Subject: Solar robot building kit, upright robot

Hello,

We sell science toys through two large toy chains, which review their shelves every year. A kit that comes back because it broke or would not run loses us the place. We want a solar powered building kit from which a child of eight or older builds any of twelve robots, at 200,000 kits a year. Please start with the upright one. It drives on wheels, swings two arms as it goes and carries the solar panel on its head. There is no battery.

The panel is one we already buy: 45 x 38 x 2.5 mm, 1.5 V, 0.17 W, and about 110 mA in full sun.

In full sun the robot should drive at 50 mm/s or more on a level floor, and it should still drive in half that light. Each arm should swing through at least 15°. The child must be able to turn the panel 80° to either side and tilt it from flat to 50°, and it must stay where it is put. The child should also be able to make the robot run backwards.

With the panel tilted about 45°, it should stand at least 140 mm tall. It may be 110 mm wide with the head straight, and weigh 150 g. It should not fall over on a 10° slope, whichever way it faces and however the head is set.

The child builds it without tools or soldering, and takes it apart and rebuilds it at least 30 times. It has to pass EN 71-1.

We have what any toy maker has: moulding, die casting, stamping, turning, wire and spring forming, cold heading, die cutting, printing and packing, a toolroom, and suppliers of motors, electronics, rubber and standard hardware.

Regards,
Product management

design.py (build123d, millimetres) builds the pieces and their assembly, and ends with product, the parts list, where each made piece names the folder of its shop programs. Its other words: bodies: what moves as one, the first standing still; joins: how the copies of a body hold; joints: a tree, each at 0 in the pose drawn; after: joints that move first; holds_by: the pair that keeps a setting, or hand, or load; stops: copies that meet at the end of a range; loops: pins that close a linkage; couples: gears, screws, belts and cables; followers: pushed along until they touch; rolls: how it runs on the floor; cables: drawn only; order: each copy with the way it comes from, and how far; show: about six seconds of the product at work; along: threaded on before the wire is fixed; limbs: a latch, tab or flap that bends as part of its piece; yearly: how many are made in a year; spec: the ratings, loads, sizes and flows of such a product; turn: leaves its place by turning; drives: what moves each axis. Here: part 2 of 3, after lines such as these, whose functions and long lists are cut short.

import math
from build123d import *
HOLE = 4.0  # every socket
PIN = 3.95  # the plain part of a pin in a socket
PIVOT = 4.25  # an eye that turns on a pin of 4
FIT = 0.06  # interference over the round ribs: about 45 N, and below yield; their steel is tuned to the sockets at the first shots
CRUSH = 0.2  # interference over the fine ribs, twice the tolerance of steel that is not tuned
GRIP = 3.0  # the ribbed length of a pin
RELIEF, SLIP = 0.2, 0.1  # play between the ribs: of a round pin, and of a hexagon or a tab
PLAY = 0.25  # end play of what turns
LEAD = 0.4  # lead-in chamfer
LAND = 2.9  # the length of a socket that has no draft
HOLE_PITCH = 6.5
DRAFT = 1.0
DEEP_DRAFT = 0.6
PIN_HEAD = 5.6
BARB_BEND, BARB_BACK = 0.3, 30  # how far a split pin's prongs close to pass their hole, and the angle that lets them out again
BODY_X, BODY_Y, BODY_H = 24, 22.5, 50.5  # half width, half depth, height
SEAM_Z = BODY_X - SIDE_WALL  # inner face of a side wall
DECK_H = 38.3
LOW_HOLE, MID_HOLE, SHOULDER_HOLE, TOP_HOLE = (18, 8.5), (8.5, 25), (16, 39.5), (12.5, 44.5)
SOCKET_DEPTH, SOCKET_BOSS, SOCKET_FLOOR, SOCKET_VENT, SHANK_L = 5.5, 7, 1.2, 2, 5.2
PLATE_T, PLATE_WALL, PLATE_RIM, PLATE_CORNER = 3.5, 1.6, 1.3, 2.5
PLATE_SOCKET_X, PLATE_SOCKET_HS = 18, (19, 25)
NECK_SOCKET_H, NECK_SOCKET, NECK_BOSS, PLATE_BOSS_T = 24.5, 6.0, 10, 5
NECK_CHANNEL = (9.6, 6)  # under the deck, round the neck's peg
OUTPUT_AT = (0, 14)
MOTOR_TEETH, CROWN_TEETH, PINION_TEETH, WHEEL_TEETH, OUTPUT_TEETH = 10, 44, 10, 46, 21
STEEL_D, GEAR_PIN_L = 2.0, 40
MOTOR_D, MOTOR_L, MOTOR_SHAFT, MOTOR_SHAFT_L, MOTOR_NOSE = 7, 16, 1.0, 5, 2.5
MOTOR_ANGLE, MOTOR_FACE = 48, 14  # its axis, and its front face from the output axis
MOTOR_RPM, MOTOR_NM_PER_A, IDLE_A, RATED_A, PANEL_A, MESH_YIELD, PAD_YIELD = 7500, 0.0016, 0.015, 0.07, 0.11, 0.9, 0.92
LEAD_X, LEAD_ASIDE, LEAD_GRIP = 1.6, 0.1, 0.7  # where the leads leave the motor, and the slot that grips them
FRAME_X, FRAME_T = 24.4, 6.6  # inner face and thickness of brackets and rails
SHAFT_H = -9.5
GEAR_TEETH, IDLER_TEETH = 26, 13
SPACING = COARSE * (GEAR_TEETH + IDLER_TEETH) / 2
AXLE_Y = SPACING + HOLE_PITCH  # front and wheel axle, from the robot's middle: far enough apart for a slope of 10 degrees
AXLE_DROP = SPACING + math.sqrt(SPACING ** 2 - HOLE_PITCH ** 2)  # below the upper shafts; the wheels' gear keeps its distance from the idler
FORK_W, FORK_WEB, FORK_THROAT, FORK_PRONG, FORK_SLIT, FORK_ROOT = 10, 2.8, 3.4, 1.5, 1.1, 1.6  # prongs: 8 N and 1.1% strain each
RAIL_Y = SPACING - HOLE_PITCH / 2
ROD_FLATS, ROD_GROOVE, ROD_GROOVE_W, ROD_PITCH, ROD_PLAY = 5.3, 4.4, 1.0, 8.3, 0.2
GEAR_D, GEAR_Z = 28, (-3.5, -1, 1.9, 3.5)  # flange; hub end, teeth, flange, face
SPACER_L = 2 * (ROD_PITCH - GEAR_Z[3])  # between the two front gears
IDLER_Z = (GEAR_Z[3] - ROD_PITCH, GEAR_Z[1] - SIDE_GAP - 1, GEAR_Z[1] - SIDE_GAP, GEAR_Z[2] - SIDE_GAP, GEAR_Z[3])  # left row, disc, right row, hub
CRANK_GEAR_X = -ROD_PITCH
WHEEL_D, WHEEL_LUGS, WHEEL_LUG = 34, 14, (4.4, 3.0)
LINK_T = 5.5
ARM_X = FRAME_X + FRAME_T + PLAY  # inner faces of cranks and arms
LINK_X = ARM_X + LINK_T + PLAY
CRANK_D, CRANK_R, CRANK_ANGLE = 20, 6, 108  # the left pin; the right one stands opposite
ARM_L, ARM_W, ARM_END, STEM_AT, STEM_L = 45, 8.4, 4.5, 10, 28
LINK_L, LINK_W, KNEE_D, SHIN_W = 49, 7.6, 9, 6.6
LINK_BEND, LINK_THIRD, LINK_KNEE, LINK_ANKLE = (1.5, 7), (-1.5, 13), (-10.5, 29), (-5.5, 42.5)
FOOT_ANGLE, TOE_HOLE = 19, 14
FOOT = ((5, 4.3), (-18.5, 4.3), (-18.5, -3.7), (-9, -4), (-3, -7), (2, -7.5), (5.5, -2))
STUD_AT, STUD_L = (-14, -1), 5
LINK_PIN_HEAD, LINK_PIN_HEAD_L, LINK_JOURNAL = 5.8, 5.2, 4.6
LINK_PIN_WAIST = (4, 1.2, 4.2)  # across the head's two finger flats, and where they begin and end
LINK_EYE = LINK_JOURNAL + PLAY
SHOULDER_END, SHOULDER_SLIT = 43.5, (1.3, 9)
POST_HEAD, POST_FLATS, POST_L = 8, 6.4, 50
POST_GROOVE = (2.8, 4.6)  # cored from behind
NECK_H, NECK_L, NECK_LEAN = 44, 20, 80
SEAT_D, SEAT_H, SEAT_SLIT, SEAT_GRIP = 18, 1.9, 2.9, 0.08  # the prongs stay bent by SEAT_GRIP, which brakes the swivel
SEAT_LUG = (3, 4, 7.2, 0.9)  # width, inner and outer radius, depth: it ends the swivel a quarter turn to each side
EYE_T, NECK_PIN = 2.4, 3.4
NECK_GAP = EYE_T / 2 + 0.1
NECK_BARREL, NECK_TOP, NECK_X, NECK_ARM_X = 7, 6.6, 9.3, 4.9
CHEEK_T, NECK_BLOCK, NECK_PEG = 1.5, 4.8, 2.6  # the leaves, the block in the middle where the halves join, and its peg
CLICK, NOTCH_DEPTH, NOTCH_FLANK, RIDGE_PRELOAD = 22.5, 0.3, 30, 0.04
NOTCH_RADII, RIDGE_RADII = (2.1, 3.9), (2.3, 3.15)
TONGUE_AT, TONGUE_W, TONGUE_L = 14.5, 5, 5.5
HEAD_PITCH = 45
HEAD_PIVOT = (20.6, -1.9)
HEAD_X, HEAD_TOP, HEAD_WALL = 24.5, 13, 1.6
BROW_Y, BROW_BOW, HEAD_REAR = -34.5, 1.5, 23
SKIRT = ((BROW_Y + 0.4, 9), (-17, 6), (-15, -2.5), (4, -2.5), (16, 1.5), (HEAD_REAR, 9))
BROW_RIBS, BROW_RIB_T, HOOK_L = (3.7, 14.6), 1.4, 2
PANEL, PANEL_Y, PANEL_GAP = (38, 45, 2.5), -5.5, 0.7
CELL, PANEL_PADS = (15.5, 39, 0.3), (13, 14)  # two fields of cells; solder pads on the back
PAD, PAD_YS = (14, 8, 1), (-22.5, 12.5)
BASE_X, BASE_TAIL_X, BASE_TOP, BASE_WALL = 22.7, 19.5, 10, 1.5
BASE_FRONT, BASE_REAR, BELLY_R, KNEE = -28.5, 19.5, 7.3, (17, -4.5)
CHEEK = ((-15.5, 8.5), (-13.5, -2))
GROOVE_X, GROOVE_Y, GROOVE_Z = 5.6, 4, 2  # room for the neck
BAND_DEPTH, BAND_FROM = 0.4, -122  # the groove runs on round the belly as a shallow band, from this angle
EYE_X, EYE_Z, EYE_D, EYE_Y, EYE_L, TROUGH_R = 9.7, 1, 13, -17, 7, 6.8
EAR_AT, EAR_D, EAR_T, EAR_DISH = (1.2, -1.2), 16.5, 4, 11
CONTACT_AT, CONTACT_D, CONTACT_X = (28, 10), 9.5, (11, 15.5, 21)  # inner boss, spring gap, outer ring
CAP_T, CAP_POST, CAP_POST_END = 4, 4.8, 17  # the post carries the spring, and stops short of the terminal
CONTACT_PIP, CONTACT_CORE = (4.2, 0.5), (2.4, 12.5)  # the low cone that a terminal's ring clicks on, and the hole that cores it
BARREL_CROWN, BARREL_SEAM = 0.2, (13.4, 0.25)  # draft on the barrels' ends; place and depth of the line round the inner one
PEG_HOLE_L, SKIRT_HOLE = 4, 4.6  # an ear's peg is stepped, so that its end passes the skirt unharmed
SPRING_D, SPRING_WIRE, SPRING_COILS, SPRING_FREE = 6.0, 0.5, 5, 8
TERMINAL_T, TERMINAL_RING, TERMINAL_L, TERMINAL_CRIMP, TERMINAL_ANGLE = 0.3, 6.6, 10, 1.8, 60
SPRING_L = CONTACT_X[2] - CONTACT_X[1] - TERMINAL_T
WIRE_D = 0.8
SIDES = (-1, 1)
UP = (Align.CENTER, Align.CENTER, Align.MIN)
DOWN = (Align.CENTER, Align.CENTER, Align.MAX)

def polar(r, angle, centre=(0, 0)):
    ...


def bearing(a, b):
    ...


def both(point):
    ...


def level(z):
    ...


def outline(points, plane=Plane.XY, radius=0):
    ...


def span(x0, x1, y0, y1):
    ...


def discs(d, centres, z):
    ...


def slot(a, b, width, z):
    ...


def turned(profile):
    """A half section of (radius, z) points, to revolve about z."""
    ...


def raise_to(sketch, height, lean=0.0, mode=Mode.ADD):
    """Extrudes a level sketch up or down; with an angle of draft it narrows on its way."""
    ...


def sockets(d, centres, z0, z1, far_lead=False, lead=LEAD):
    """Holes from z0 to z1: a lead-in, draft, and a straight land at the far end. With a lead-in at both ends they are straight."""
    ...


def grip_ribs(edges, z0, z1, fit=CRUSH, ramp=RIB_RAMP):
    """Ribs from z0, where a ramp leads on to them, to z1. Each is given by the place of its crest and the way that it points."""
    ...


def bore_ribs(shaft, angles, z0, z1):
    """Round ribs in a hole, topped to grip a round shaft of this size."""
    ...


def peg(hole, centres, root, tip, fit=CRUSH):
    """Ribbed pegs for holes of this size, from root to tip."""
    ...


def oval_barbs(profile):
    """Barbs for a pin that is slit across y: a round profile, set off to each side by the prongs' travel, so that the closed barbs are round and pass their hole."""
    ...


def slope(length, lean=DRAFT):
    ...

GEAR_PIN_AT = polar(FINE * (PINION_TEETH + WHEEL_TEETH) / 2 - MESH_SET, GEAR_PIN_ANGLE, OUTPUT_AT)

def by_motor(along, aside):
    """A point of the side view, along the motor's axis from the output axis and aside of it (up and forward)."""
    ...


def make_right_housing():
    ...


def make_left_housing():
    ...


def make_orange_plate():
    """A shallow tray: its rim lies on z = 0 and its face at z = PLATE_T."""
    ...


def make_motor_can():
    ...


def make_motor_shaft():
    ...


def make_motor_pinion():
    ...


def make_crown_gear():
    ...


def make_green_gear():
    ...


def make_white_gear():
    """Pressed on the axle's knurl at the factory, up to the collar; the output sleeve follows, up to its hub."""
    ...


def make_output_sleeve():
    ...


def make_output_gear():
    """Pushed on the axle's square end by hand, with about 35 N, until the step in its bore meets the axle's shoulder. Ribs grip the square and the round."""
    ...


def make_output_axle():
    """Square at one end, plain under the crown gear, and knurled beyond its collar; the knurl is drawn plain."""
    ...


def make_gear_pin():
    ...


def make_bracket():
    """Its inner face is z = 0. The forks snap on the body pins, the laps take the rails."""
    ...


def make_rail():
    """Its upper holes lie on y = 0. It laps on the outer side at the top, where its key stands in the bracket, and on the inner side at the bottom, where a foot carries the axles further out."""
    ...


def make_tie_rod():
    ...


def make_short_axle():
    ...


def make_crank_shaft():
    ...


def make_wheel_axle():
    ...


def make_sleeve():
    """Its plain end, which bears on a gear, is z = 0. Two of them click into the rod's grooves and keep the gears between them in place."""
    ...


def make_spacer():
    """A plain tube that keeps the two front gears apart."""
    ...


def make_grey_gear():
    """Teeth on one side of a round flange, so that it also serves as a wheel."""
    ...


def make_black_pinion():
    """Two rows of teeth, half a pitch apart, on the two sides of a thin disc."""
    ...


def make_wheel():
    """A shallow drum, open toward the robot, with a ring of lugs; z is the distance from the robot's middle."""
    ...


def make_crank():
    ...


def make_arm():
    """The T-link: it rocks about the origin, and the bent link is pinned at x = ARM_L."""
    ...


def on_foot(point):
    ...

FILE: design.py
def make_link():
    """The bent link, a leg with a studded foot in the walking builds: crank pin at the origin, arm pin at y = LINK_L."""
    mid, heading = LINK_T / 2, bearing((0, 0), LINK_BEND)
    with BuildPart() as link:
        with BuildSketch():
            with Locations(polar(1.5, heading)):
                RectangleRounded(11.6, LINK_W + 0.4, 1.2, rotation=heading)
            add(slot(LINK_BEND, LINK_KNEE, LINK_W, 0))
            add(discs(KNEE_D, [LINK_KNEE, LINK_BEND], 0))
            add(slot(LINK_KNEE, LINK_ANKLE, SHIN_W, 0))
            add(discs(LINK_W, [LINK_ANKLE], 0))
            add(outline([on_foot(p) for p in FOOT], radius=1))
        extrude(amount=mid, both=True)
        chamfer([*link.edges().group_by(Axis.Z)[0], *link.edges().group_by(Axis.Z)[-1]], LEAD)
        for x in STUD_AT:
            with Locations(Plane((*on_foot((x, FOOT[0][1] - 1)), 0), z_dir=(*polar(1, 90 + FOOT_ANGLE), 0))):
                Cylinder(PIN / 2, STUD_L + 1, align=UP)
        shank, shin = bearing(LINK_KNEE, LINK_THIRD), bearing(LINK_KNEE, LINK_ANKLE)
        for z, depth in ((-mid, 1.5), (mid, -1.5)):
            raise_to(slot(polar(5.5, shank, LINK_KNEE), polar(13, shank, LINK_KNEE), 3.6, z), depth, mode=Mode.SUBTRACT)
            raise_to(slot(polar(5.3, shin, LINK_KNEE), polar(9.2, shin, LINK_KNEE), 3.2, z), depth, mode=Mode.SUBTRACT)
        sockets(LINK_EYE, [(0, 0), (0, LINK_L)], -mid, mid, True, 0.2)
        sockets(HOLE, [LINK_BEND, LINK_THIRD, LINK_KNEE, LINK_ANKLE, on_foot((-TOE_HOLE, 0))], -mid, mid, True)
    return link.part


def pilot(z):
    """The start of a pin's half section, where its plain part meets the ribbed end."""
    return [(0, z), (PIN / 2, z)]


def make_body_pin():
    """Its collar lies on the body at z = 0; a bracket's fork snaps on its neck."""
    r, end = PIN_HEAD / 2, FRAME_X + FRAME_T - BODY_X
    neck = [FRAME_X - BODY_X + FRAME_T / 2 + way * (FORK_WEB / 2 + 0.1) for way in (-1, 1)]
    with BuildPart() as pin:
        revolve(turned([*pilot(GRIP - SHANK_L), (PIN / 2, 0), (r, 0), (r, neck[0]), (HOLE / 2, neck[0]), (HOLE / 2, neck[1]), (r, neck[1]), (r, end - LEAD), (r - LEAD, end), (0, end)]))
        peg(HOLE, [(0, 0)], GRIP - SHANK_L, -SHANK_L, FIT)
    return pin.part


def make_rail_peg():
    """One end is pushed into the bracket and the rail goes on the other; its collar lies shut in between their lead-ins."""
    mid, collar = FRAME_T / 2, LEAD - 0.02
    with BuildPart() as dowel:
        for tip in (0, FRAME_T):
            peg(HOLE, [(0, 0)], mid, tip, FIT)
        revolve(turned([(0, mid - LEAD - 0.2), (HOLE / 2 + collar - LEAD - 0.2, mid - LEAD - 0.2), (HOLE / 2 + collar - 0.1, mid - 0.1),
                        (HOLE / 2 + collar - 0.1, mid + 0.1), (HOLE / 2 + collar - LEAD - 0.2, mid + LEAD + 0.2), (0, mid + LEAD + 0.2)]))
    return dowel.part


def make_link_pin():
    """The underside of its head is z = 0. The cone below the journal seats in the socket's lead-in, so that the link keeps its end play."""
    r, journal, tip = LINK_PIN_HEAD / 2, LINK_JOURNAL / 2, -2 * LINK_T - PLAY
    seat = -LINK_T - 2 * PLAY - (HOLE / 2 + LEAD - journal)
    with BuildPart() as pin:
        revolve(turned([*pilot(tip + GRIP), (PIN / 2, seat - journal + PIN / 2), (journal, seat), (journal, 0), (r, 0), (r, LINK_PIN_HEAD_L - 0.8), (r - 0.8, LINK_PIN_HEAD_L), (0, LINK_PIN_HEAD_L)]))
        peg(HOLE, [(0, 0)], tip + GRIP, tip, FIT)
        flats, z0, z1 = LINK_PIN_WAIST
        for way in SIDES:
            extrude(outline([(way * y, z) for y, z in ((r + 0.1, z0), (flats / 2, z0 + 0.3), (flats / 2, z1 - 0.3), (r + 0.1, z1))], Plane.YZ), r, both=True, mode=Mode.SUBTRACT)
    return pin.part


def make_shoulder_pin():
    """Its collar spaces the arm off the body at z = 0; the split end keeps the arm on. Its prongs pass the eye with 1% strain, and let go at 5 N."""
    r, collar, end = PIN_HEAD / 2, ARM_X - PLAY - BODY_X, SHOULDER_END - BODY_X
    barb, root = PIVOT / 2 - 0.02, HOLE / 2 - BARB_BEND - 0.1
    back = (barb - root) / math.tan(math.radians(BARB_BACK))
    with BuildPart() as pin:
        revolve(turned([*pilot(GRIP - SHANK_L), (PIN / 2, 0), (r, 0), (r, collar), (HOLE / 2, collar), (HOLE / 2, end - LEAD), (HOLE / 2 - LEAD, end), (0, end)]))
        peg(HOLE, [(0, 0)], GRIP - SHANK_L, -SHANK_L, FIT)
        oval_barbs([(root, end - 1.5 - back), (barb, end - 1.5), (barb, end - 1.2), (root - 0.1, end)])
        with Locations((0, 0, end)):
            Box(PIN_HEAD, SHOULDER_SLIT[0], SHOULDER_SLIT[1], align=DOWN, mode=Mode.SUBTRACT)
    return pin.part


def make_post():
    """A hexagon post with a stud; it hangs from the hole in its square head, which lies along z."""
    half, corner = POST_HEAD / 2, POST_FLATS / math.sqrt(3)
    with BuildPart() as post:
        for way in (-1, 1):
            raise_to(outline(span(-half, half, -half, half), radius=0.8), way * half, DRAFT)
        with BuildSketch(Plane.XZ.offset(half - 0.5)):
            RegularPolygon(corner, 6)
        extrude(amount=POST_L - half + 0.5)
        with Locations(Plane.XZ.offset(POST_L)):
            Cylinder(PIN / 2, STUD_L, align=UP)
        chamfer(post.edges().group_by(Axis.Y)[0], LEAD)
        raise_to(slot((0, -half - 3), (0, 3.5 - POST_L), POST_GROOVE[0], POST_FLATS / 2), -POST_GROOVE[1], DRAFT, Mode.SUBTRACT)
        for way in (-1, 1):
            raise_to(discs(LINK_JOURNAL + RELIEF + 2 * slope(half), [(0, 0)], way * half), -way * half, DRAFT, Mode.SUBTRACT)
        bore_ribs(LINK_JOURNAL, (45, 135, 225, 315), LAND, 0)
    return post.part


# ---------------------------------------------------------------- neck

def vees(radii, crest, back, places, mode):
    """Ridges or notches of V section, each along the x of its place, between two radii."""
    half = abs(back - crest) / math.tan(math.radians(NOTCH_FLANK))
    with BuildPart() as vee:
        extrude(outline([(0, crest), (half, back), (-half, back)], Plane.YZ.offset(radii[0])), radii[1] - radii[0], dir=(1, 0, 0))
    with Locations(*places):
        add(vee.part, mode=mode)


def notches(eye):
    """A ring of notches in both faces of the eye at this place."""
    for way in SIDES:
        vees(NOTCH_RADII, way * (EYE_T / 2 - NOTCH_DEPTH), way * NECK_GAP, [eye * Rot(0, 0, k * CLICK) for k in range(round(360 / CLICK))], Mode.SUBTRACT)


def make_neck_seat():
    """A domed foot on the deck at z = 0, with an eye above it. Its split peg springs against the floor of the channel and clips under it."""
    r, low, eye = SEAT_D / 2, slope(SEAM_Z, DEEP_DRAFT) - NECK_CHANNEL[1], NECK_H - DECK_H
    stem, barb, land = (NECK_SOCKET - SLIP) / 2, NECK_SOCKET / 2 - 0.02, NECK_SOCKET / 2 + SEAT_GRIP - BARB_BEND
    crest, tip = low - (barb - land) / math.tan(math.radians(BARB_BACK)), -NECK_CHANNEL[1] - 2
    wide, inner, outer, deep = SEAT_LUG
    with BuildPart() as seat:
        revolve(turned([(0, SEAT_H), (r / 2, SEAT_H - 0.2), (r, SEAT_H - 0.6), (r, 0.35), (stem, 0.1), (stem, tip + 1), (stem - 0.5, tip), (0, tip)]))
        oval_barbs([(stem - BARB_BEND - 0.1, low + 1.9), (land, low + 0.8), (land, low), (barb, crest), (barb, crest - 0.4), (stem - BARB_BEND - 0.6, tip)])
        Box(SEAT_D, SEAT_SLIT, 10, align=DOWN, mode=Mode.SUBTRACT)
        raise_to(outline(span(-wide / 2, wide / 2, -outer, -inner), level(-deep)), deep + 0.5)
        with BuildSketch(Plane.YZ):
            Polygon((-4.6, 1), (4.6, 1), (NECK_BARREL / 2, eye), (-NECK_BARREL / 2, eye), align=None)
            with Locations((0, eye)):
                Circle(NECK_BARREL / 2)
                Circle(NECK_PIN / 2, mode=Mode.SUBTRACT)
        extrude(amount=EYE_T / 2, both=True)
        notches(Plane.YZ.location * Pos(0, eye) * Rot(0, 0, 90 - NECK_LEAN))
    return seat.part


def neck_half(right):
    """It runs along x from the lower pivot. The halves are pegged together in the middle only, so that both ends spring; the right one has the pins."""
    gap, back, ends, middle = NECK_GAP, NECK_GAP + CHEEK_T, [(0, 0), (NECK_L, 0)], [(NECK_L / 2, 0)]
    block, pin = span((NECK_L - NECK_BLOCK) / 2, (NECK_L + NECK_BLOCK) / 2, 0.1 - NECK_TOP / 2, NECK_TOP / 2 - 0.1), NECK_PIN - RELIEF
    with BuildPart() as half:
        raise_to(slot(*ends, NECK_TOP, gap), CHEEK_T, DRAFT)
        raise_to(outline(block), back)
        raise_to(outline(block, level(back)), NECK_ARM_X - back, DRAFT)
        raise_to(discs(NECK_TOP - 0.2, ends[1:], back), NECK_ARM_X - back, DRAFT)
        chamfer(half.edges().group_by(Axis.Z)[-1], LEAD)
        raise_to(discs(NECK_BARREL, ends[:1], gap), NECK_X - gap, DEEP_DRAFT)
        fillet(half.edges().group_by(Axis.Z)[-1], 0.5)
        vees(RIDGE_RADII, EYE_T / 2 - NOTCH_DEPTH - RIDGE_PRELOAD, gap, [Pos(*end) * Rot(0, 0, way * 90) for end in ends for way in SIDES], Mode.ADD)
        sockets(HOLE, ends[:1], NECK_X, back + (0.5 if right else 0))
        if right:
            raise_to(discs(pin, ends, gap), -gap - back - 1, DRAFT)
            chamfer(half.edges().group_by(Axis.Z)[0], LEAD)
            peg(NECK_PEG, middle, 0, 0.3 - NECK_ARM_X, FIT)
            raise_to(discs(NECK_PEG, [*middle, ends[1]], NECK_ARM_X), back - NECK_ARM_X, DRAFT, Mode.SUBTRACT)
        else:
            for x, _ in ends:  # slotted, as the pins lean a little at each click
                raise_to(slot((x - 0.25, 0), (x + 0.25, 0), NECK_PIN, back), -CHEEK_T, DRAFT, Mode.SUBTRACT)
            raise_to(discs(HOLE + SLIP, ends[1:], NECK_ARM_X), back - NECK_ARM_X, DRAFT, Mode.SUBTRACT)
            sockets(NECK_PEG, middle, 0, NECK_ARM_X, lead=0.2)
            mirror(about=Plane.XY, mode=Mode.REPLACE)
    return half.part


def make_right_neck():
    return neck_half(True)


def make_left_neck():
    return neck_half(False)


def make_neck_link():
    """An eye between the neck halves, with a tongue that is pushed into the head; in the head's side view."""
    y0, y1 = TONGUE_AT - TONGUE_W / 2, TONGUE_AT + TONGUE_W / 2
    with BuildPart() as link:
        with BuildSketch():
            add(outline([(y0 - 1, GROOVE_Z), (y0 - 1, GROOVE_Z - 1.8), (HEAD_PIVOT[0] - 2, HEAD_PIVOT[1] - 1.5), (HEAD_PIVOT[0] + 0.5, HEAD_PIVOT[1] + 2.5), (BASE_REAR, GROOVE_Z), (y1, GROOVE_Z),
                         (y1, GROOVE_Z + TONGUE_L - 0.6), (y1 - 0.6, GROOVE_Z + TONGUE_L), (y0 + 0.6, GROOVE_Z + TONGUE_L), (y0, GROOVE_Z + TONGUE_L - 0.6), (y0, GROOVE_Z)]))
            with Locations(HEAD_PIVOT):
                Circle(NECK_TOP / 2)
                Circle(NECK_PIN / 2, mode=Mode.SUBTRACT)
        extrude(amount=EYE_T / 2, both=True)
        notches(Pos(*HEAD_PIVOT) * Rot(0, 0, 90 - NECK_LEAN + HEAD_PITCH))
    return link.part


# ---------------------------------------------------------------- head

def sideways(sketch, half_width, top, mode=Mode.ADD):
    """A side view drawn across the head, whose two ends lean in from the top for draft."""
    with BuildPart() as body:
        extrude(sketch, half_width + 1, both=True)
        raise_to(outline(span(-half_width, half_width, -60, 60), level(top)), -30, DRAFT, Mode.INTERSECT)
    add(body.part, mode=mode)


def belly_view(wall):
    (y0, z0), (y1, z1) = CHEEK
    with BuildSketch(Plane.YZ) as view:
        with BuildLine():
            Polyline((y0 + wall - 0.3, BASE_TOP), (y1 + wall * 0.85, z1 + wall), (0, z1 + wall), polar(BELLY_R - wall - 0.1, -35), (15 - wall * 0.5, 2 + wall * 0.9), (16.5 - wall, BASE_TOP), close=True)
        make_face()
        with BuildSketch(mode=Mode.ADD):
            Circle(BELLY_R - wall)
            with Locations((0, z1 + wall)):
                Rectangle(2 * BELLY_R, 2 * BELLY_R, align=(Align.CENTER, Align.MIN), mode=Mode.SUBTRACT)
    return view.sketch


def tail_view(wall):
    return outline([(0, BASE_TOP), (0, wall + 0.2 - BELLY_R), (KNEE[0] - wall * 0.8, KNEE[1] + wall * 0.9), (BASE_REAR - 0.1 - wall, 5 + wall * 0.2), (BASE_REAR - wall, BASE_TOP)], Plane.YZ)


def trough(x, wall, mode):
    """The barrel behind an eye: round below, with walls that rise to the deck."""
    r, front = TROUGH_R - wall, EYE_Y + wall * 1.6
    with BuildPart() as body:
        with BuildSketch(Plane.XZ):
            with BuildLine():
                ThreePointArc((x - r, EYE_Z), (x, EYE_Z - r), (x + r, EYE_Z))
                Polyline((x + r, EYE_Z), (x + r + 0.2, BASE_TOP), (x - r - 0.2, BASE_TOP), (x - r, EYE_Z))
            make_face()
        extrude(amount=-EYE_Y + 1)
        split(bisect_by=Plane((0, front, EYE_Z + EYE_D / 2), z_dir=(0, 1, slope(1))))
    add(body.part, mode=mode)


def make_head_base():
    """The black tub under the panel, with the eye barrels, the belly between the ears and the groove for the neck."""
    groove = span(-GROOVE_X, GROOVE_X, GROOVE_Y, BASE_REAR + 2)
    with BuildPart() as base:
        sideways(belly_view(0), BASE_X, BASE_TOP)
        sideways(tail_view(0), BASE_TAIL_X, BASE_TOP)
        raise_to(outline(span(-BASE_X + 0.1, BASE_X - 0.1, BASE_FRONT, CHEEK[0][0] + 1), level(BASE_TOP)), -BASE_WALL)
        for way in (-1, 1):
            trough(way * EYE_X, 0, Mode.ADD)
        sideways(belly_view(BASE_WALL), BASE_X - 2 * BASE_WALL + 0.5, BASE_TOP, Mode.SUBTRACT)
        sideways(tail_view(BASE_WALL), BASE_TAIL_X - BASE_WALL, BASE_TOP, Mode.SUBTRACT)
        for way in (-1, 1):
            trough(way * EYE_X, BASE_WALL, Mode.SUBTRACT)
        # the groove's roof, and on it the socket and ribs that carry the rear pad
        with BuildPart(mode=Mode.PRIVATE) as hump:
            raise_to(outline(span(-GROOVE_X - BASE_WALL - 0.1, GROOVE_X + BASE_WALL + 0.1, GROOVE_Y - BASE_WALL - 0.1, BASE_REAR + 4), level(-BELLY_R)), BELLY_R + GROOVE_Z + BASE_WALL, DRAFT)
            raise_to(outline(span(-EYE_T / 2 - 1.6, EYE_T / 2 + 1.6, TONGUE_AT - TONGUE_W / 2 - 1.6, BASE_REAR + 4), level(GROOVE_Z)), BASE_TOP - GROOVE_Z, DRAFT)
            for way in (-1, 1):
                raise_to(outline(span(way * (GROOVE_X - 0.3), way * (GROOVE_X + 1.2), PAD_YS[1] - PAD[1] / 2, BASE_REAR + 4), level(GROOVE_Z)), BASE_TOP - GROOVE_Z, DEEP_DRAFT)
            extrude(tail_view(0.4), BASE_TAIL_X, both=True, mode=Mode.INTERSECT)
        add(hump.part)
        raise_to(outline(groove, level(-BELLY_R - 1)), BELLY_R + 1 + GROOVE_Z, DRAFT, Mode.SUBTRACT)
        band = BELLY_R - BAND_DEPTH
        with BuildSketch(Plane.YZ):
            with BuildLine():
                ThreePointArc(polar(band, BAND_FROM), polar(band, BAND_FROM / 2 - 45), (0, -band))
                Polyline((0, -band), (GROOVE_Y + 1, 1 - band), (GROOVE_Y + 1, -BELLY_R - 1), polar(BELLY_R + 2, BAND_FROM), polar(band, BAND_FROM))
            make_face()
        extrude(amount=GROOVE_X - 0.2, both=True, mode=Mode.SUBTRACT)
        x, y = (EYE_T + RELIEF) / 2, (TONGUE_W + RELIEF) / 2
        raise_to(outline(span(-x, x, TONGUE_AT - y, TONGUE_AT + y), level(GROOVE_Z)), TONGUE_L + 0.3, DEEP_DRAFT, Mode.SUBTRACT)
        x, y = (EYE_T - CRUSH) / 2, (TONGUE_W - CRUSH) / 2
        grip_ribs([((x, TONGUE_AT), 180), ((-x, TONGUE_AT), 0), ((0, TONGUE_AT + y), 270), ((0, TONGUE_AT - y), 90)], GROOVE_Z + 1, GROOVE_Z + TONGUE_L + 0.3)
        for way in (-1, 1):
            with Locations(Plane((way * BASE_X, *EAR_AT), z_dir=(way, 0, 0))):
                Cylinder(HOLE / 2, 2 * PEG_HOLE_L, mode=Mode.SUBTRACT)
            with Locations(Plane((way * EYE_X, EYE_Y, EYE_Z), z_dir=(0, 1, 0))):
                Cylinder(HOLE / 2, 2 * PEG_HOLE_L, mode=Mode.SUBTRACT)
    return base.part


WINDOW = (PANEL[0] / 2 + PANEL_GAP, PANEL_Y - PANEL[1] / 2 - PANEL_GAP, PANEL_Y + PANEL[1] / 2 + PANEL_GAP)
FRAME_UNDER = HEAD_TOP - HEAD_WALL
LIP_Z, HOOK_TOP = BASE_TOP - 0.5, BASE_TOP - BASE_WALL - 0.1


def make_head_frame():
    """The grey frame round the panel, with the ribbed brow, the two skirts and the barrels of the contacts."""
    half, front, rear = WINDOW
    (y, z), (inner, gap0, gap1), r = CONTACT_AT, CONTACT_X, CONTACT_D / 2
    with BuildPart() as frame:
        with BuildSketch(level(FRAME_UNDER)):
            with BuildLine():
                ThreePointArc((-HEAD_X, BROW_Y), (0, BROW_Y - BROW_BOW), (HEAD_X, BROW_Y))
                Polyline((HEAD_X, BROW_Y), (HEAD_X, HEAD_REAR), (inner + 1, HEAD_REAR), (inner + 1, y), (-inner - 1, y), (-inner - 1, HEAD_REAR), (-HEAD_X, HEAD_REAR), (-HEAD_X, BROW_Y))
            make_face()
            add(outline(span(-half, half, front, rear)), mode=Mode.SUBTRACT)
        extrude(amount=HEAD_WALL)
        chamfer(frame.faces().sort_by(Axis.Z)[-1].outer_wire().edges().filter_by(lambda e: e.center().Y < 0), LEAD)
        raise_to(outline(span(1 - HEAD_X, HEAD_X - 1, front - 1.2, front), level(FRAME_UNDER)), LIP_Z - FRAME_UNDER)
        with BuildPart(mode=Mode.PRIVATE) as side:
            # skirt, with the lobe that the ear's peg goes through
            with BuildSketch(Plane.YZ.offset(HEAD_X - HEAD_WALL - 1)):
                add(outline([(BROW_Y, FRAME_UNDER), *SKIRT, (HEAD_REAR, FRAME_UNDER)]))
                with Locations(EAR_AT):
                    Circle(SKIRT_HOLE / 2 + 1.9)
            extrude(amount=HEAD_WALL + 2)
            raise_to(outline(span(HEAD_X - HEAD_WALL, HEAD_X, -60, 60), level(FRAME_UNDER)), -20, DEEP_DRAFT, Mode.INTERSECT)
            # brow ribs, whose tips hook under the base, and the corner gusset
            for x in BROW_RIBS:
                tip = BROW_Y - BROW_BOW * (1 - (x / HEAD_X) ** 2) + 0.4
                rib = [(tip, FRAME_UNDER), (tip + 0.8, HOOK_TOP + 0.4), (front - 1, HOOK_TOP - 1.6), (BASE_FRONT + HOOK_L, HOOK_TOP - 1.2), (BASE_FRONT + HOOK_L, HOOK_TOP), (front, HOOK_TOP), (front, FRAME_UNDER)]
                with BuildPart():
                    extrude(outline(rib, Plane.YZ.offset(x)), BROW_RIB_T, both=True)
                    raise_to(outline(span(x - BROW_RIB_T / 2, x + BROW_RIB_T / 2, -60, 0), level(FRAME_UNDER)), -10, DRAFT, Mode.INTERSECT)
                raise_to(outline(span(x - 2, x + 2, front - 3.2, front - 0.5), level(FRAME_UNDER), 0.6), HOOK_TOP + 0.2 - FRAME_UNDER)
            raise_to(outline(span(HEAD_X - 6, HEAD_X - 1, front - 3.2, front - 0.5), level(FRAME_UNDER)), HOOK_TOP + 0.4 - FRAME_UNDER)
            # contact barrels, on arms from the frame
            crown, seat, (seam, deep), (pip, high) = BARREL_CROWN, SPRING_D / 2, BARREL_SEAM, CONTACT_PIP
            boss = [(0, inner), (r - 1.6, inner + crown), (r, inner + 1.6), (r, seam - deep), (r - deep, seam), (r, seam + deep), (r, gap0 - crown), (seat, gap0),
                    (pip / 2, gap0), (pip / 2 - 1.4 * high, gap0 + high), (0, gap0 + high)]
            with Locations(Plane((0, y, z), x_dir=(0, 1, 0), z_dir=(1, 0, 0))):
                add(Solid.revolve(turned(boss).face(), 360, Axis.Z))
                add(Solid.revolve(turned([(0, gap1), (seat, gap1), (r, gap1 + crown), (r, HEAD_X - crown), (seat, HEAD_X), (0, HEAD_X)]).face(), 360, Axis.Z))
            for x0, x1 in ((inner + 0.6, gap0 - 0.3), (gap1 + 0.3, HEAD_X - 0.5)):
                raise_to(outline(span(x0, x1, HEAD_REAR - 1, y - 2), level(z)), HEAD_TOP - z, DRAFT)
            raise_to(outline(span(0, inner + 1.6, HEAD_REAR - 1, y), level(z)), FRAME_UNDER - z)
            for d, x in ((CAP_POST, CAP_POST_END), CONTACT_CORE):
                with Locations(Plane((x, y, z), z_dir=(1, 0, 0))):
                    Cylinder(d / 2, HEAD_X, align=UP, mode=Mode.SUBTRACT)
            with Locations(Plane((HEAD_X, *EAR_AT), z_dir=(1, 0, 0))):
                Cylinder(SKIRT_HOLE / 2, 2 * PEG_HOLE_L, mode=Mode.SUBTRACT)
            mirror(about=Plane.YZ)
        add(side.part)
        raise_to(outline(span(-half, half, front - slope(HEAD_TOP - LIP_Z), front + 5), level(HEAD_TOP)), LIP_Z - HEAD_TOP, DRAFT, Mode.SUBTRACT)
    return frame.part


def make_eye():
    """A cup whose open end lies on the barrel at z = 0."""
    r = EYE_D / 2
    with BuildPart() as eye:
        revolve(turned([(0, 0), (HOLE / 2 + 0.3, 0), (HOLE / 2 + 0.4, EYE_L - 2.4), (r - 1.4, EYE_L - 2.4), (r - 1.3, 0), (r, 0), (r - slope(EYE_L), EYE_L - LEAD), (r - 0.5, EYE_L),
                        (r - 1.2, EYE_L), (r - 1.6, EYE_L - 0.9), (0, EYE_L - 0.6)]))
        peg(HOLE, [(0, 0)], 0, -3)
    return eye.part


def make_ear():
    """A dished cap on the skirt at z = 0; its peg locks the frame to the base."""
    r = EAR_D / 2
    with BuildPart() as ear:
        revolve(turned([(0, 0), (SKIRT_HOLE / 2 + 0.3, 0), (SKIRT_HOLE / 2 + 0.4, EAR_T - 2), (r - 1.5, EAR_T - 2), (r - 1.4, 0), (r, 0), (r - slope(EAR_T), EAR_T - 1.2), (r - 1.3, EAR_T),
                        (EAR_DISH / 2 + 0.3, EAR_T), (EAR_DISH / 2, EAR_T - 0.4), (0, EAR_T - 0.4)]))
        peg(SKIRT_HOLE, [(0, 0)], 0, -HEAD_WALL - 0.1)
        peg(HOLE, [(0, 0)], -HEAD_WALL - 0.1, -4.6)
    return ear.part


def polarity_cap(bars):
    """Its post carries the contact spring; one or two grooves tell the poles apart by touch."""
    r, long, ribbed = CONTACT_D / 2, HEAD_X - CAP_POST_END, HEAD_X - CONTACT_X[2] - 0.3
    with BuildPart() as cap:
        revolve(turned([(0, 0), (r, 0), (r - slope(CAP_T), CAP_T - 1.4), (r - 1.5, CAP_T), (0, CAP_T)]))
        peg(CAP_POST, [(0, 0)], 0, -ribbed)
        raise_to(discs(CAP_POST - RELIEF - 0.1, [(0, 0)], 0), -long, DEEP_DRAFT)
        chamfer(cap.edges().group_by(Axis.Z)[0], LEAD)
        with BuildSketch(level(CAP_T)):
            for k in range(bars):
                Rectangle(5.4, 1.5, rotation=90 * k)
        extrude(amount=-1.2, mode=Mode.SUBTRACT)
    return cap.part


def make_plus_cap():
    return polarity_cap(2)


def make_minus_cap():
    return polarity_cap(1)


def make_contact_spring():
    with BuildPart() as spring:
        Cylinder(SPRING_D / 2, SPRING_L, align=UP)
        Cylinder(SPRING_D / 2 - SPRING_WIRE, SPRING_L, align=UP, mode=Mode.SUBTRACT)
    return spring.part


def make_terminal():
    with BuildPart() as terminal:
        with BuildSketch():
            Circle(TERMINAL_RING / 2)
            Rectangle(TERMINAL_L - 1, TERMINAL_CRIMP - 0.2, align=(Align.MIN, Align.CENTER))
            Circle(CONTACT_PIP[0] / 2 + 0.05, mode=Mode.SUBTRACT)
        extrude(amount=TERMINAL_T)
        with Locations(Plane((TERMINAL_L, 0, TERMINAL_T / 2), z_dir=(1, 0, 0))):
            Cylinder(TERMINAL_CRIMP / 2, 3.5, align=DOWN)
    return terminal.part


def cells():
    with BuildSketch(level(PANEL[2])) as sketch:
        with GridLocations(CELL[0] + 2, 0, 2, 1):
            Rectangle(*CELL[:2])
    return sketch.sketch


def make_solar_panel():
    with BuildPart() as panel:
        Box(*PANEL, align=UP)
        fillet(panel.edges().filter_by(Axis.Z), 1.5)
        fillet(panel.edges().group_by(Axis.Z)[-1], 1.2)
        raise_to(cells(), -CELL[2], mode=Mode.SUBTRACT)
        raise_to(discs(4, both(PANEL_PADS), 0), 0.1, mode=Mode.SUBTRACT)
    return panel.part


def fingers():
    with BuildSketch(level(PANEL[2])) as sketch:
        with GridLocations(CELL[0] + 2, 0, 2, 1):
            with GridLocations(CELL[0] / 11, 0, 10, 1):
                Rectangle(0.2, CELL[1] - 2)
            with Locations((0, CELL[1] / 2 - 1)):
                Rectangle(CELL[0] - 2, 0.6)
    return sketch.sketch


def make_solar_cells():
    with BuildPart() as silicon:
        raise_to(cells(), -CELL[2])
        raise_to(fingers(), -0.1, mode=Mode.SUBTRACT)
    return silicon.part


def make_solar_conductors():
    with BuildPart() as conductors:
        raise_to(fingers(), -0.1)
        raise_to(discs(4, both(PANEL_PADS), 0), 0.1)
    return conductors.part


def make_foam_pad():
    with BuildPart() as pad:
        with BuildSketch():
            RectangleRounded(PAD[0], PAD[1], 1)
        extrude(amount=PAD[2])
    return pad.part


# ---------------------------------------------------------------- where everything stands

# The rear wheels are larger than the gears that serve as front wheels, so the robot leans forward.
AXLE_H = SHAFT_H - AXLE_DROP
LEAN = math.degrees(math.asin((WHEEL_D - GEAR_D) / 2 / (2 * AXLE_Y)))
STANCE = Pos(0, 0, (WHEEL_D + GEAR_D) / 4) * Rot(LEAN, 0, 0) * Pos(0, 0, -AXLE_H)
TIE_AT, CRANK_AT, TRANSFER_AT = (-SPACING, SHAFT_H), (0, SHAFT_H), (SPACING, SHAFT_H)
IDLER_AT, WHEELS_AT, FRONT_AT = (SPACING, SHAFT_H - SPACING), (AXLE_Y, AXLE_H), (-AXLE_Y, AXLE_H)
SHOULDER_AT = both(SHOULDER_HOLE)[0]


def across(x, at=(0, 0), turn=0, side=1):
    """The place of a piece that lies across the robot; on side -1 its z points to the left."""
    return STANCE * Pos(x, *at) * Plane.YZ.location * Rot(0, 0, turn) * Rot(0, 0 if side > 0 else 180, 0)


def meshed(turn, teeth, at, other_teeth, other_at):
    """The turn of a gear whose teeth stand in the gaps of another one."""
    line = bearing(at, other_at)
    return line + 180 + (180 - (turn - line) * teeth) / other_teeth


def arm_pin(crank_pin):
    """Where the bent link meets the arm."""
    reach = math.dist(SHOULDER_AT, crank_pin)
    opening = math.degrees(math.acos((ARM_L ** 2 + reach ** 2 - LINK_L ** 2) / (2 * ARM_L * reach)))
    return polar(ARM_L, bearing(SHOULDER_AT, crank_pin) + opening, SHOULDER_AT)


OUTPUT_TURN = meshed(CRANK_ANGLE, GEAR_TEETH, CRANK_AT, OUTPUT_TEETH, OUTPUT_AT)
GREEN_TURN = meshed(OUTPUT_TURN, WHEEL_TEETH, OUTPUT_AT, PINION_TEETH, GEAR_PIN_AT)
CROWN_TURN = meshed(GREEN_TURN, WHEEL_TEETH, GEAR_PIN_AT, PINION_TEETH, OUTPUT_AT)
MOTOR_TURN = (CROWN_TURN + 180 / CROWN_TEETH - MOTOR_ANGLE) * CROWN_TEETH / MOTOR_TEETH
TRANSFER_TURN = meshed(CRANK_ANGLE, IDLER_TEETH, CRANK_AT, GEAR_TEETH, TRANSFER_AT)
IDLER_TURN = meshed(TRANSFER_TURN, GEAR_TEETH, TRANSFER_AT, IDLER_TEETH, IDLER_AT)
WHEELS_TURN = min((meshed(IDLER_TURN, IDLER_TEETH, IDLER_AT, GEAR_TEETH, WHEELS_AT) + 360 * k / GEAR_TEETH for k in range(GEAR_TEETH)),
                  key=lambda turn: abs(math.remainder(turn + 90 + LEAN, 360 / WHEEL_LUGS)))  # a lug stands on the floor
CRANK_PINS = {side: polar(-side * CRANK_R, CRANK_ANGLE, CRANK_AT) for side in SIDES}
ARM_PINS = {side: arm_pin(CRANK_PINS[side]) for side in SIDES}
MOTOR = STANCE * Plane((0, *by_motor(MOTOR_FACE, 0)), x_dir=(1, 0, 0), z_dir=(0, *polar(-1, MOTOR_ANGLE))).location
NECK_AT = (0, NECK_H)
TILT_AT = polar(NECK_L, 90 - NECK_LEAN, NECK_AT)
HEAD = STANCE * Pos(0, *TILT_AT) * Rot(-HEAD_PITCH, 0, 0) * Pos(0, -HEAD_PIVOT[0], -HEAD_PIVOT[1])
PANEL_AT = HEAD * Pos(0, PANEL_Y, BASE_TOP + PAD[2])
# Each geared shaft: its axis, its turn, and the faces between which its gears lie
SHAFTS = [(CRANK_AT, CRANK_ANGLE, CRANK_GEAR_X + GEAR_Z[0], IDLER_Z[4]), (TRANSFER_AT, TRANSFER_TURN, GEAR_Z[0], GEAR_Z[3]), (IDLER_AT, IDLER_TURN, GEAR_Z[0], IDLER_Z[4]),
          (WHEELS_AT, WHEELS_TURN, GEAR_Z[0], GEAR_Z[3]), (FRONT_AT, 90, -ROD_PITCH - GEAR_Z[3], ROD_PITCH + GEAR_Z[3])]


def on_head(x, at=(0, 0), turn=0, side=1):
    return HEAD * Pos(x, *at) * Plane.YZ.location * Rot(0, 0, turn) * Rot(0, 0 if side > 0 else 180, 0)


def behind(side, y):
    """A place behind one of the rear plate's lower sockets, with z backward and y up."""
    return STANCE * Plane((side * PLATE_SOCKET_X, BODY_Y + PLATE_T + y, PLATE_SOCKET_HS[0]), x_dir=(-1, 0, 0), z_dir=(0, 1, 0)).location


def sleeve_place(at, turn, x, side):
    """The left sleeves have their tongue to the front, the right ones to the back."""
    return across(x, at, turn + 60 * round((side * -90 - turn) / 60), side)


TERMINALS = {side: on_head(side * CONTACT_X[1] - (TERMINAL_T if side < 0 else 0), CONTACT_AT, TERMINAL_ANGLE) for side in SIDES}

if __name__ == "__main__":
    orange_plate, bracket, rail, short_axle, sleeve = make_orange_plate(), make_bracket(), make_rail(), make_short_axle(), make_sleeve()

    grey_gear, black_pinion, wheel, crank, arm, link = make_grey_gear(), make_black_pinion(), make_wheel(), make_crank(), make_arm(), make_link()
    body_pin, rail_peg, link_pin, shoulder_pin = make_body_pin(), make_rail_peg(), make_link_pin(), make_shoulder_pin()
    post, eye, ear, spring, terminal, foam_pad = make_post(), make_eye(), make_ear(), make_contact_spring(), make_terminal(), make_foam_pad()
    assembly = Compound(children=[
        across(0) * make_right_housing(),  # Right housing-1
        across(0) * make_left_housing(),  # Left housing-1
        *[STANCE * Rot(0, 0, turn) * Pos(0, -BODY_Y, 0) * Rot(90, 0, 0) * orange_plate for turn in (0, 180)],  # Orange plate
        MOTOR * make_motor_can(),  # Motor can-1
        MOTOR * make_motor_shaft(),  # Motor shaft-1
        MOTOR * Rot(0, 0, MOTOR_TURN) * make_motor_pinion(),  # Motor pinion-1
        across(0, OUTPUT_AT, CROWN_TURN) * make_crown_gear(),  # Crown gear-1
        across(0, GEAR_PIN_AT, GREEN_TURN) * make_green_gear(),  # Green gear-1
        across(0, OUTPUT_AT, OUTPUT_TURN) * make_white_gear(),  # White gear-1
        across(0, OUTPUT_AT, OUTPUT_TURN) * make_output_gear(),  # Output gear-1
        across(0, OUTPUT_AT, OUTPUT_TURN) * make_output_sleeve(),  # Output sleeve-1
        across(0, OUTPUT_AT, OUTPUT_TURN) * make_output_axle(),  # Output axle-1
        across(-GEAR_PIN_L / 2, GEAR_PIN_AT) * make_gear_pin(),  # Gear pin-1
        *[across(side * BODY_X, at, 0, side) * body_pin for side in SIDES for at in both(LOW_HOLE)],  # Body pin
        *[across(side * FRAME_X, side=side) * bracket for side in SIDES],  # Bracket
        *[across(side * FRAME_X, at, 0, side) * rail for side in SIDES for at in both((RAIL_Y, SHAFT_H))],  # Rail
        *[across(side * FRAME_X, at, 0, side) * rail_peg for side in SIDES for at in both((SPACING - HOLE_PITCH, SHAFT_H))],  # Rail peg
        across(0, TIE_AT, 90) * make_tie_rod(),  # Tie rod-1
        across(0, CRANK_AT, CRANK_ANGLE) * make_crank_shaft(),  # Crank shaft-1
        *[across(0, at, turn) * short_axle for at, turn, *_ in (SHAFTS[1], SHAFTS[2], SHAFTS[4])],  # Short axle
        across(0, WHEELS_AT, WHEELS_TURN) * make_wheel_axle(),  # Wheel axle-1
        across(CRANK_GEAR_X, CRANK_AT, CRANK_ANGLE) * grey_gear,  # Grey gear-1
        *[across(0, at, turn) * grey_gear for at, turn, *_ in (SHAFTS[1], SHAFTS[3])],  # Grey gear
        *[across(side * ROD_PITCH, FRONT_AT, 90, side) * grey_gear for side in SIDES],  # Grey gear
        across(-SPACER_L / 2, FRONT_AT, 90) * make_spacer(),  # Spacer-1
        *[across(0, at, turn) * black_pinion for at, turn, *_ in (SHAFTS[0], SHAFTS[2])],  # Black pinion
        *[sleeve_place(at, turn, x, side) * sleeve for at, turn, *faces in SHAFTS for x, side in zip(faces, SIDES)],  # Sleeve
        *[across(0, WHEELS_AT, WHEELS_TURN, side) * wheel for side in SIDES],  # Wheel
        *[across(side * ARM_X, CRANK_AT, CRANK_ANGLE, side) * crank for side in SIDES],  # Crank
        *[across(side * BODY_X, SHOULDER_AT, turn, side) * shoulder_pin for side, turn in zip(SIDES, (90, 0))],  # Shoulder pin
        *[across(side * (ARM_X + LINK_T / 2), SHOULDER_AT, bearing(SHOULDER_AT, ARM_PINS[side])) * arm for side in SIDES],  # Arm
        *[across(side * (LINK_X + LINK_T / 2), CRANK_PINS[side], bearing(CRANK_PINS[side], ARM_PINS[side]) - 90) * link for side in SIDES],  # Link
        *[across(side * (LINK_X + LINK_T + PLAY), pins[side], 0, side) * link_pin for pins in (CRANK_PINS, ARM_PINS) for side in SIDES],  # Link pin
        *[behind(side, POST_HEAD / 2) * post for side in SIDES],  # Post
        *[behind(side, POST_HEAD) * link_pin for side in SIDES],  # Link pin
        STANCE * Pos(0, 0, DECK_H) * make_neck_seat(),  # Neck seat-1
        across(0, NECK_AT, 90 - NECK_LEAN) * make_right_neck(),  # Right neck-1
        across(0, NECK_AT, 90 - NECK_LEAN) * make_left_neck(),  # Left neck-1
        on_head(0) * make_neck_link(),  # Neck link-1
        HEAD * make_head_base(),  # Head base-1
        HEAD * make_head_frame(),  # Head frame-1
        *[HEAD * Pos(side * EYE_X, EYE_Y, EYE_Z) * Rot(90, 0, 0) * eye for side in SIDES],  # Eye
        *[on_head(side * HEAD_X, EAR_AT, side=side) * ear for side in SIDES],  # Ear
        on_head(HEAD_X, CONTACT_AT) * make_plus_cap(),  # Plus cap-1
        on_head(-HEAD_X, CONTACT_AT, 0, -1) * make_minus_cap(),  # Minus cap-1
        *[on_head(side * (CONTACT_X[1] + TERMINAL_T), CONTACT_AT, 0, side) * spring for side in SIDES],  # Contact spring
        *[TERMINALS[side] * terminal for side in SIDES],  # Terminal
        *[HEAD * Pos(0, y, BASE_TOP) * foam_pad for y in PAD_YS],  # Foam pad
        PANEL_AT * make_solar_panel(),  # Solar panel-1
        PANEL_AT * make_solar_cells(),  # Solar cells-1
        PANEL_AT * make_solar_conductors(),  # Solar conductors-1
    ])


# ---------------------------------------------------------------- the product

def spot(place, x=0, y=0, z=0):
    return [round(v, 3) for v in (place * Pos(x, y, z)).position]


def way_of(place, x, y, z):
    return [round(v, 5) for v in ((place * Pos(x, y, z)).position - place.position).normalized()]


def moved(way, length):
    return [round(v * length, 4) for v in way]


def moulded(name, finish, material="ABS"):
    return {name: {"folder": name.lower().replace(" ", "_"), "material": material, "finish": finish}}


def hinge(name, on, at, x=0, moves=None, **more):
    return {"name": name, "type": "hinge", "on": on, "moves": moves or name, "at": spot(STANCE, x, *at), "axis": [1, 0, 0], **more}


def put(copy, way=None, travel=30):
    return {"put": [copy] if isinstance(copy, str) else copy, **({"from": way, "travel": travel} if way else {})}


def geared(name, rod_copy, gears, k):
    """The right sleeve clicks on the rod, the gears slide up to it, and the left sleeve clicks in behind them."""
    return {"group": name, "steps": [put(rod_copy), put(f"Sleeve-{2 * k + 2}", RIGHT, 45), *[put(gear, LEFT, 55) for gear in gears], put(f"Sleeve-{2 * k + 1}", LEFT, 45)]}


def frame_side(name, k, way):
    return {"group": name, "steps": [put(f"Bracket-{k + 1}"), put([f"Rail peg-{2 * k + 1}", f"Rail peg-{2 * k + 2}"], way, 12), put([f"Rail-{2 * k + 1}", f"Rail-{2 * k + 2}"], way, 10)]}


def wheel_torque(amps):
    """Through seven meshes and the crown's pad. The panel's current, not the winding, limits the peak."""
    return round(MOTOR_NM_PER_A * (amps - IDLE_A) * WHEEL_RATIO * MESH_YIELD ** 7 * PAD_YIELD, 4)


def motor_lead(side, finish, loop):
    """From the motor's rear cap, through the tail wall's slot and the rear plate's notch, and in a free loop to the terminal on the head."""
    return {"d": WIRE_D, "finish": finish, "through": [
        ["frame", spot(MOTOR, side * LEAD_X, LEAD_ASIDE, -MOTOR_L), way_of(MOTOR, 0, 0, -1)],
        ["frame", spot(MOTOR, side * LEAD_X, LEAD_ASIDE, -MOTOR_L - 5), way_of(MOTOR, 0, 0, -1)],
        ["frame", spot(STANCE, side * 2.4, BODY_Y + PLATE_T + 2, DECK_H + 2.6), way_of(STANCE, side * 0.2, 1, -0.1)],
        ["frame", spot(STANCE, side * loop, BODY_Y + 24, DECK_H + 4), way_of(STANCE, side * loop / 60, 1, 0.8)],
        ["head", spot(HEAD, side * (loop - 4), 42, 42), way_of(HEAD, -side * loop / 90, -1, 0.2)],
        ["head", spot(TERMINALS[side], TERMINAL_L, 0, TERMINAL_T / 2), way_of(TERMINALS[side], -1, 0, 0)]]}


def panel_lead(side, finish):
    """From a pad on the panel's back, over the base's rim, to the spring's fixed end; soldered at both ends at the factory"""
    x = side * (CONTACT_X[2] - SPRING_WIRE - WIRE_D / 2)
    return {"d": WIRE_D, "finish": finish, "through": [
        ["head", spot(PANEL_AT, side * PANEL_PADS[0], PANEL_PADS[1], -WIRE_D / 2), way_of(HEAD, side * 0.4, 1, -0.05)],
        ["head", spot(HEAD, x, BASE_REAR - 1, (BASE_TOP + FRAME_UNDER) / 2), way_of(HEAD, 0, 1, 0)],
        ["head", spot(HEAD, x, CONTACT_AT[0] - SPRING_D / 2, CONTACT_AT[1] + 0.5), way_of(HEAD, 0, 1, 0)]]}


def cheek(side, joint, end):
    """The leaf at one end of a neck half, which lifts as its ridges climb out of the notches."""
    root, place = NECK_L / 2 + end * (NECK_BLOCK / 2 + 0.1), across(0, NECK_AT, 90 - NECK_LEAN)
    return {"name": f"{SIDE_NAMES[side]} {joint} cheek", "of": NECK_HALVES[side], "box": [[min(root, root + end * NECK_L), -NECK_BARREL, -NECK_X - 1], [max(root, root + end * NECK_L), NECK_BARREL, NECK_X + 1]],
            "at": spot(place, root, 0, side * NECK_GAP), "axis": way_of(place, 0, -side * end, 0), "range": [0, round(math.degrees((NOTCH_DEPTH + RIDGE_PRELOAD) / (NECK_L / 2 - NECK_BLOCK / 2)) + 0.3, 1)]}


SIDE_NAMES, NECK_HALVES = {-1: "left", 1: "right"}, {-1: "Left neck-1", 1: "Right neck-1"}
CHEEKS = [(cheek(side, joint, end), eye_copy) for side in SIDES for joint, end, eye_copy in (("neck", -1, "Neck seat-1"), ("tilt", 1, "Neck link-1"))]
GREY, BLUE, BLACK = "#a4a9b2 plastic", "#14aef0 plastic", "#17181b plastic"
POM = "acetal (POM)"
MOTOR_NAME = "coreless solar motor 7 x 16, knurled shaft 1, 1.5 V, 0.07 A, 7500 rpm"
PANEL_NAME = "small solar panel 1.5 V 0.17 W, 45 x 38 x 2.5, epoxy"
LEFT, RIGHT = [-1, 0, 0], [1, 0, 0]
UPWARD, DOWNWARD, FORWARD, BACKWARD = (way_of(STANCE, *v) for v in ((0, 0, 1), (0, 0, -1), (0, -1, 0), (0, 1, 0)))
SKYWARD, EYEWARD = way_of(HEAD, 0, 0, 1), way_of(HEAD, 0, -1, 0)
CROWN_RATIO, STAGE_RATIO = CROWN_TEETH / MOTOR_TEETH, WHEEL_TEETH / PINION_TEETH
WHEEL_RATIO = CROWN_RATIO * STAGE_RATIO ** 2 * GEAR_TEETH / OUTPUT_TEETH * GEAR_TEETH / IDLER_TEETH
# Neck and head tilt have no stops; each ends where the head meets the body, which depends on the other. The ranges hold with the other
# set as in "after". With the neck low the head also nods 14 forward, and with both set together they reach further
NECK_RANGE, TILT_RANGE, SWIVEL_RANGE = [0, 90], [-90, 0], [-90, 90]
BODIES = {
    "frame": [],
    "rotor": ["Motor shaft-1", "Motor pinion-1"],
    "crown": ["Crown gear-1"],
    "green gear": ["Green gear-1"],
    "output": ["Output axle-1", "Output gear-1", "White gear-1", "Output sleeve-1"],
    "crank": ["Crank shaft-1", "Grey gear-1", "Black pinion-1", "Sleeve-1", "Sleeve-2", "Crank-1", "Crank-2", "Link pin-1", "Link pin-2"],
    "transfer": ["Short axle-1", "Grey gear-2", "Sleeve-3", "Sleeve-4"],
    "idler": ["Short axle-2", "Black pinion-2", "Sleeve-5", "Sleeve-6"],
    "wheels": ["Wheel axle-1", "Grey gear-3", "Sleeve-7", "Sleeve-8", "Wheel-1", "Wheel-2"],
    "front wheel": ["Short axle-3", "Grey gear-4", "Grey gear-5", "Spacer-1", "Sleeve-9", "Sleeve-10"],
    "left arm": ["Arm-1", "Link pin-3"],
    "right arm": ["Arm-2", "Link pin-4"],
    "left link": ["Link-1"],
    "right link": ["Link-2"],
    "neck seat": ["Neck seat-1"],
    "neck": ["Right neck-1", "Left neck-1"],
    "head": ["Neck link-1", "Head base-1", "Head frame-1", "Eye-1", "Eye-2", "Ear-1", "Ear-2", "Plus cap-1", "Minus cap-1", "Contact spring-1", "Contact spring-2",
             "Terminal-1", "Terminal-2", "Foam pad-1", "Foam pad-2", "Solar panel-1", "Solar cells-1", "Solar conductors-1"],
}
HOUSINGS = ("Left housing-1", "Right housing-1")

product = {
    "name": "Solar robot kit, upright build with swinging arms",
    "yearly": 200000,
    "pieces": {
        **{k: v for name in ("Right housing", "Left housing", "Bracket", "Rail", "Grey gear", "Arm", "Link", "Post", "Right neck", "Left neck", "Head frame", "Ear", "Plus cap", "Minus cap")
           for k, v in moulded(name, GREY).items()},
        **{k: v for name in ("Body pin", "Rail peg", "Tie rod", "Crank shaft", "Short axle", "Wheel axle", "Sleeve", "Spacer", "Shoulder pin", "Link pin") for k, v in moulded(name, BLUE).items()},
        **{k: v for name in ("Black pinion", "Wheel", "Crank", "Neck seat", "Neck link", "Head base", "Eye") for k, v in moulded(name, BLACK).items()},
        **moulded("Orange plate", "translucent #f09a14 plastic"),
        **moulded("Motor pinion", "white plastic", POM),
        **moulded("Crown gear", "#c8281e plastic", POM),
        **moulded("Green gear", "#b4dc82 plastic", POM),
        **moulded("White gear", "white plastic", POM),
        **moulded("Output gear", BLACK, POM),
        **moulded("Output sleeve", BLACK, POM),
        "Output axle": {"folder": "output_axle", "material": "cold-heading steel C10C", "finish": "nickel"},
        "Contact spring": {"folder": "contact_spring", "material": "spring steel", "finish": "nickel"},
        "Foam pad": {"folder": "foam_pad", "material": "foam", "finish": "white foam"},
        "Gear pin": {"bought": "ISO2338 2x40"},
        "Motor can": {"bought": MOTOR_NAME, "material": "steel, nickel plated", "finish": "nickel", "grams": 2.5},
        "Motor shaft": {"bought": MOTOR_NAME, "material": "stainless steel", "finish": "steel", "grams": 0.15},
        "Terminal": {"bought": "crimp ring terminal 0.3 mm2, hole 4.3", "material": "brass, tinned", "finish": "tinned", "grams": 0.12},
        "Solar panel": {"bought": PANEL_NAME, "material": "fibreglass and epoxy", "finish": "black plastic", "grams": 4.2},
        "Solar cells": {"bought": PANEL_NAME, "material": "silicon", "finish": "#141a46 plastic", "grams": 0.8},
        "Solar conductors": {"bought": PANEL_NAME, "material": "tinned copper", "finish": "tinned", "grams": 0.1},
    },
    "bodies": BODIES,
    "joins": [
        # "press": on ribs in the mouldings, on a knurl for the white gear, its sleeve and the motor's pinion, plain only for the shut-in gear pin and motor can
        [*HOUSINGS, "press"], ["Gear pin-1", HOUSINGS[1], "press"], ["Motor can-1", HOUSINGS[1], "press"], ["Motor pinion-1", "Motor shaft-1", "press"],
        *[[f"Orange plate-{k}", housing_copy, "press"] for k in (1, 2) for housing_copy in HOUSINGS],
        *[[copy, "Output axle-1", "press"] for copy in BODIES["output"][1:]],
        *[[f"Body pin-{k + 1}", HOUSINGS[k // 2], "press"] for k in range(4)],
        *[[f"Bracket-{k // 2 + 1}", f"Body pin-{k + 1}", "snap"] for k in range(4)],
        *[[f"Rail peg-{k + 1}", copy, "press"] for k in range(4) for copy in (f"Bracket-{k // 2 + 1}", f"Rail-{k + 1}")],
        *[["Tie rod-1", copy, "press"] for copy in ("Bracket-1", "Bracket-2", "Rail-1", "Rail-3")],
        # The frame's gears are keyed by the hexagon and lie shut in between two sleeves.
        *[[copy, BODIES[shaft][0], "snap"] for shaft in ("crank", "transfer", "idler", "wheels", "front wheel") for copy in BODIES[shaft] if copy.startswith("Sleeve")],
        *[join for k in (1, 2) for join in ([f"Crank-{k}", "Crank shaft-1", "press"], [f"Wheel-{k}", "Wheel axle-1", "press"])],
        *[join for k in (1, 2) for join in ([f"Shoulder pin-{k}", HOUSINGS[k - 1], "press"], [f"Link pin-{k}", f"Crank-{k}", "press"], [f"Link pin-{k + 2}", f"Arm-{k}", "press"])],
        *[[f"Link pin-{k + 4}", copy, "press"] for k in (1, 2) for copy in (f"Post-{k}", "Orange plate-2")],
        ["Solar cells-1", "Solar panel-1", "glue"],  # the cells come cast into the panel's epoxy
        ["Right neck-1", "Left neck-1", "press"], ["Neck link-1", "Head base-1", "press"], ["Plus cap-1", "Head frame-1", "press"], ["Minus cap-1", "Head frame-1", "press"],
        *[join for k in (1, 2) for join in ([f"Eye-{k}", "Head base-1", "press"], [f"Ear-{k}", "Head base-1", "press"], [f"Ear-{k}", "Head frame-1", "press"],
                                            [f"Foam pad-{k}", "Head base-1", "glue"], [f"Foam pad-{k}", "Solar panel-1", "glue"])],
    ],
    "joints": [
        hinge("wheels", "frame", WHEELS_AT), hinge("front wheel", "frame", FRONT_AT), hinge("idler", "frame", IDLER_AT), hinge("transfer", "frame", TRANSFER_AT),
        hinge("crank", "frame", CRANK_AT), hinge("output", "frame", OUTPUT_AT), hinge("green gear", "frame", GEAR_PIN_AT), hinge("crown", "frame", OUTPUT_AT),
        {"name": "rotor", "type": "hinge", "on": "frame", "moves": "rotor", "at": spot(MOTOR), "axis": way_of(MOTOR, 0, 0, 1)},
        *[hinge(f"{name} shoulder", "frame", SHOULDER_AT, side * (ARM_X + LINK_T / 2), f"{name} arm") for name, side in zip(("left", "right"), SIDES)],
        *[hinge(f"{name} link", "crank", CRANK_PINS[side], side * (LINK_X + LINK_T / 2)) for name, side in zip(("left", "right"), SIDES)],
        {"name": "swivel", "type": "hinge", "on": "frame", "moves": "neck seat", "at": spot(STANCE, 0, 0, DECK_H), "axis": UPWARD, "range": SWIVEL_RANGE,
         "after": {"neck": 2 * CLICK, "head tilt": -2 * CLICK}, "holds_by": ["Neck seat-1", "Right housing-1"]},
        hinge("neck", "neck seat", NECK_AT, range=NECK_RANGE, after={"head tilt": -CLICK}, holds_by=["left neck cheek", "Neck seat-1"]),
        hinge("head tilt", "neck", TILT_AT, moves="head", range=TILT_RANGE, after={"neck": 51}, holds_by=["left tilt cheek", "Neck link-1"]),
    ],
    # The seat's lug ends the swivel while the leads are still slack.
    "stops": [{"joint": "swivel", "at": at, "between": ["Neck seat-1", copy]} for at, copy in zip(SWIVEL_RANGE, HOUSINGS)],
    "limbs": [limb for limb, _ in CHEEKS],
    "followers": [{"joint": limb["name"], "between": [limb["name"], eye_copy], "toward": -1} for limb, eye_copy in CHEEKS],
    # The cranks rock each arm through 17 degrees.
    "loops": [{"between": [f"{name} link", f"{name} arm"], "at": spot(STANCE, side * LINK_X, *ARM_PINS[side]), "axis": [1, 0, 0]} for name, side in zip(("left", "right"), SIDES)],
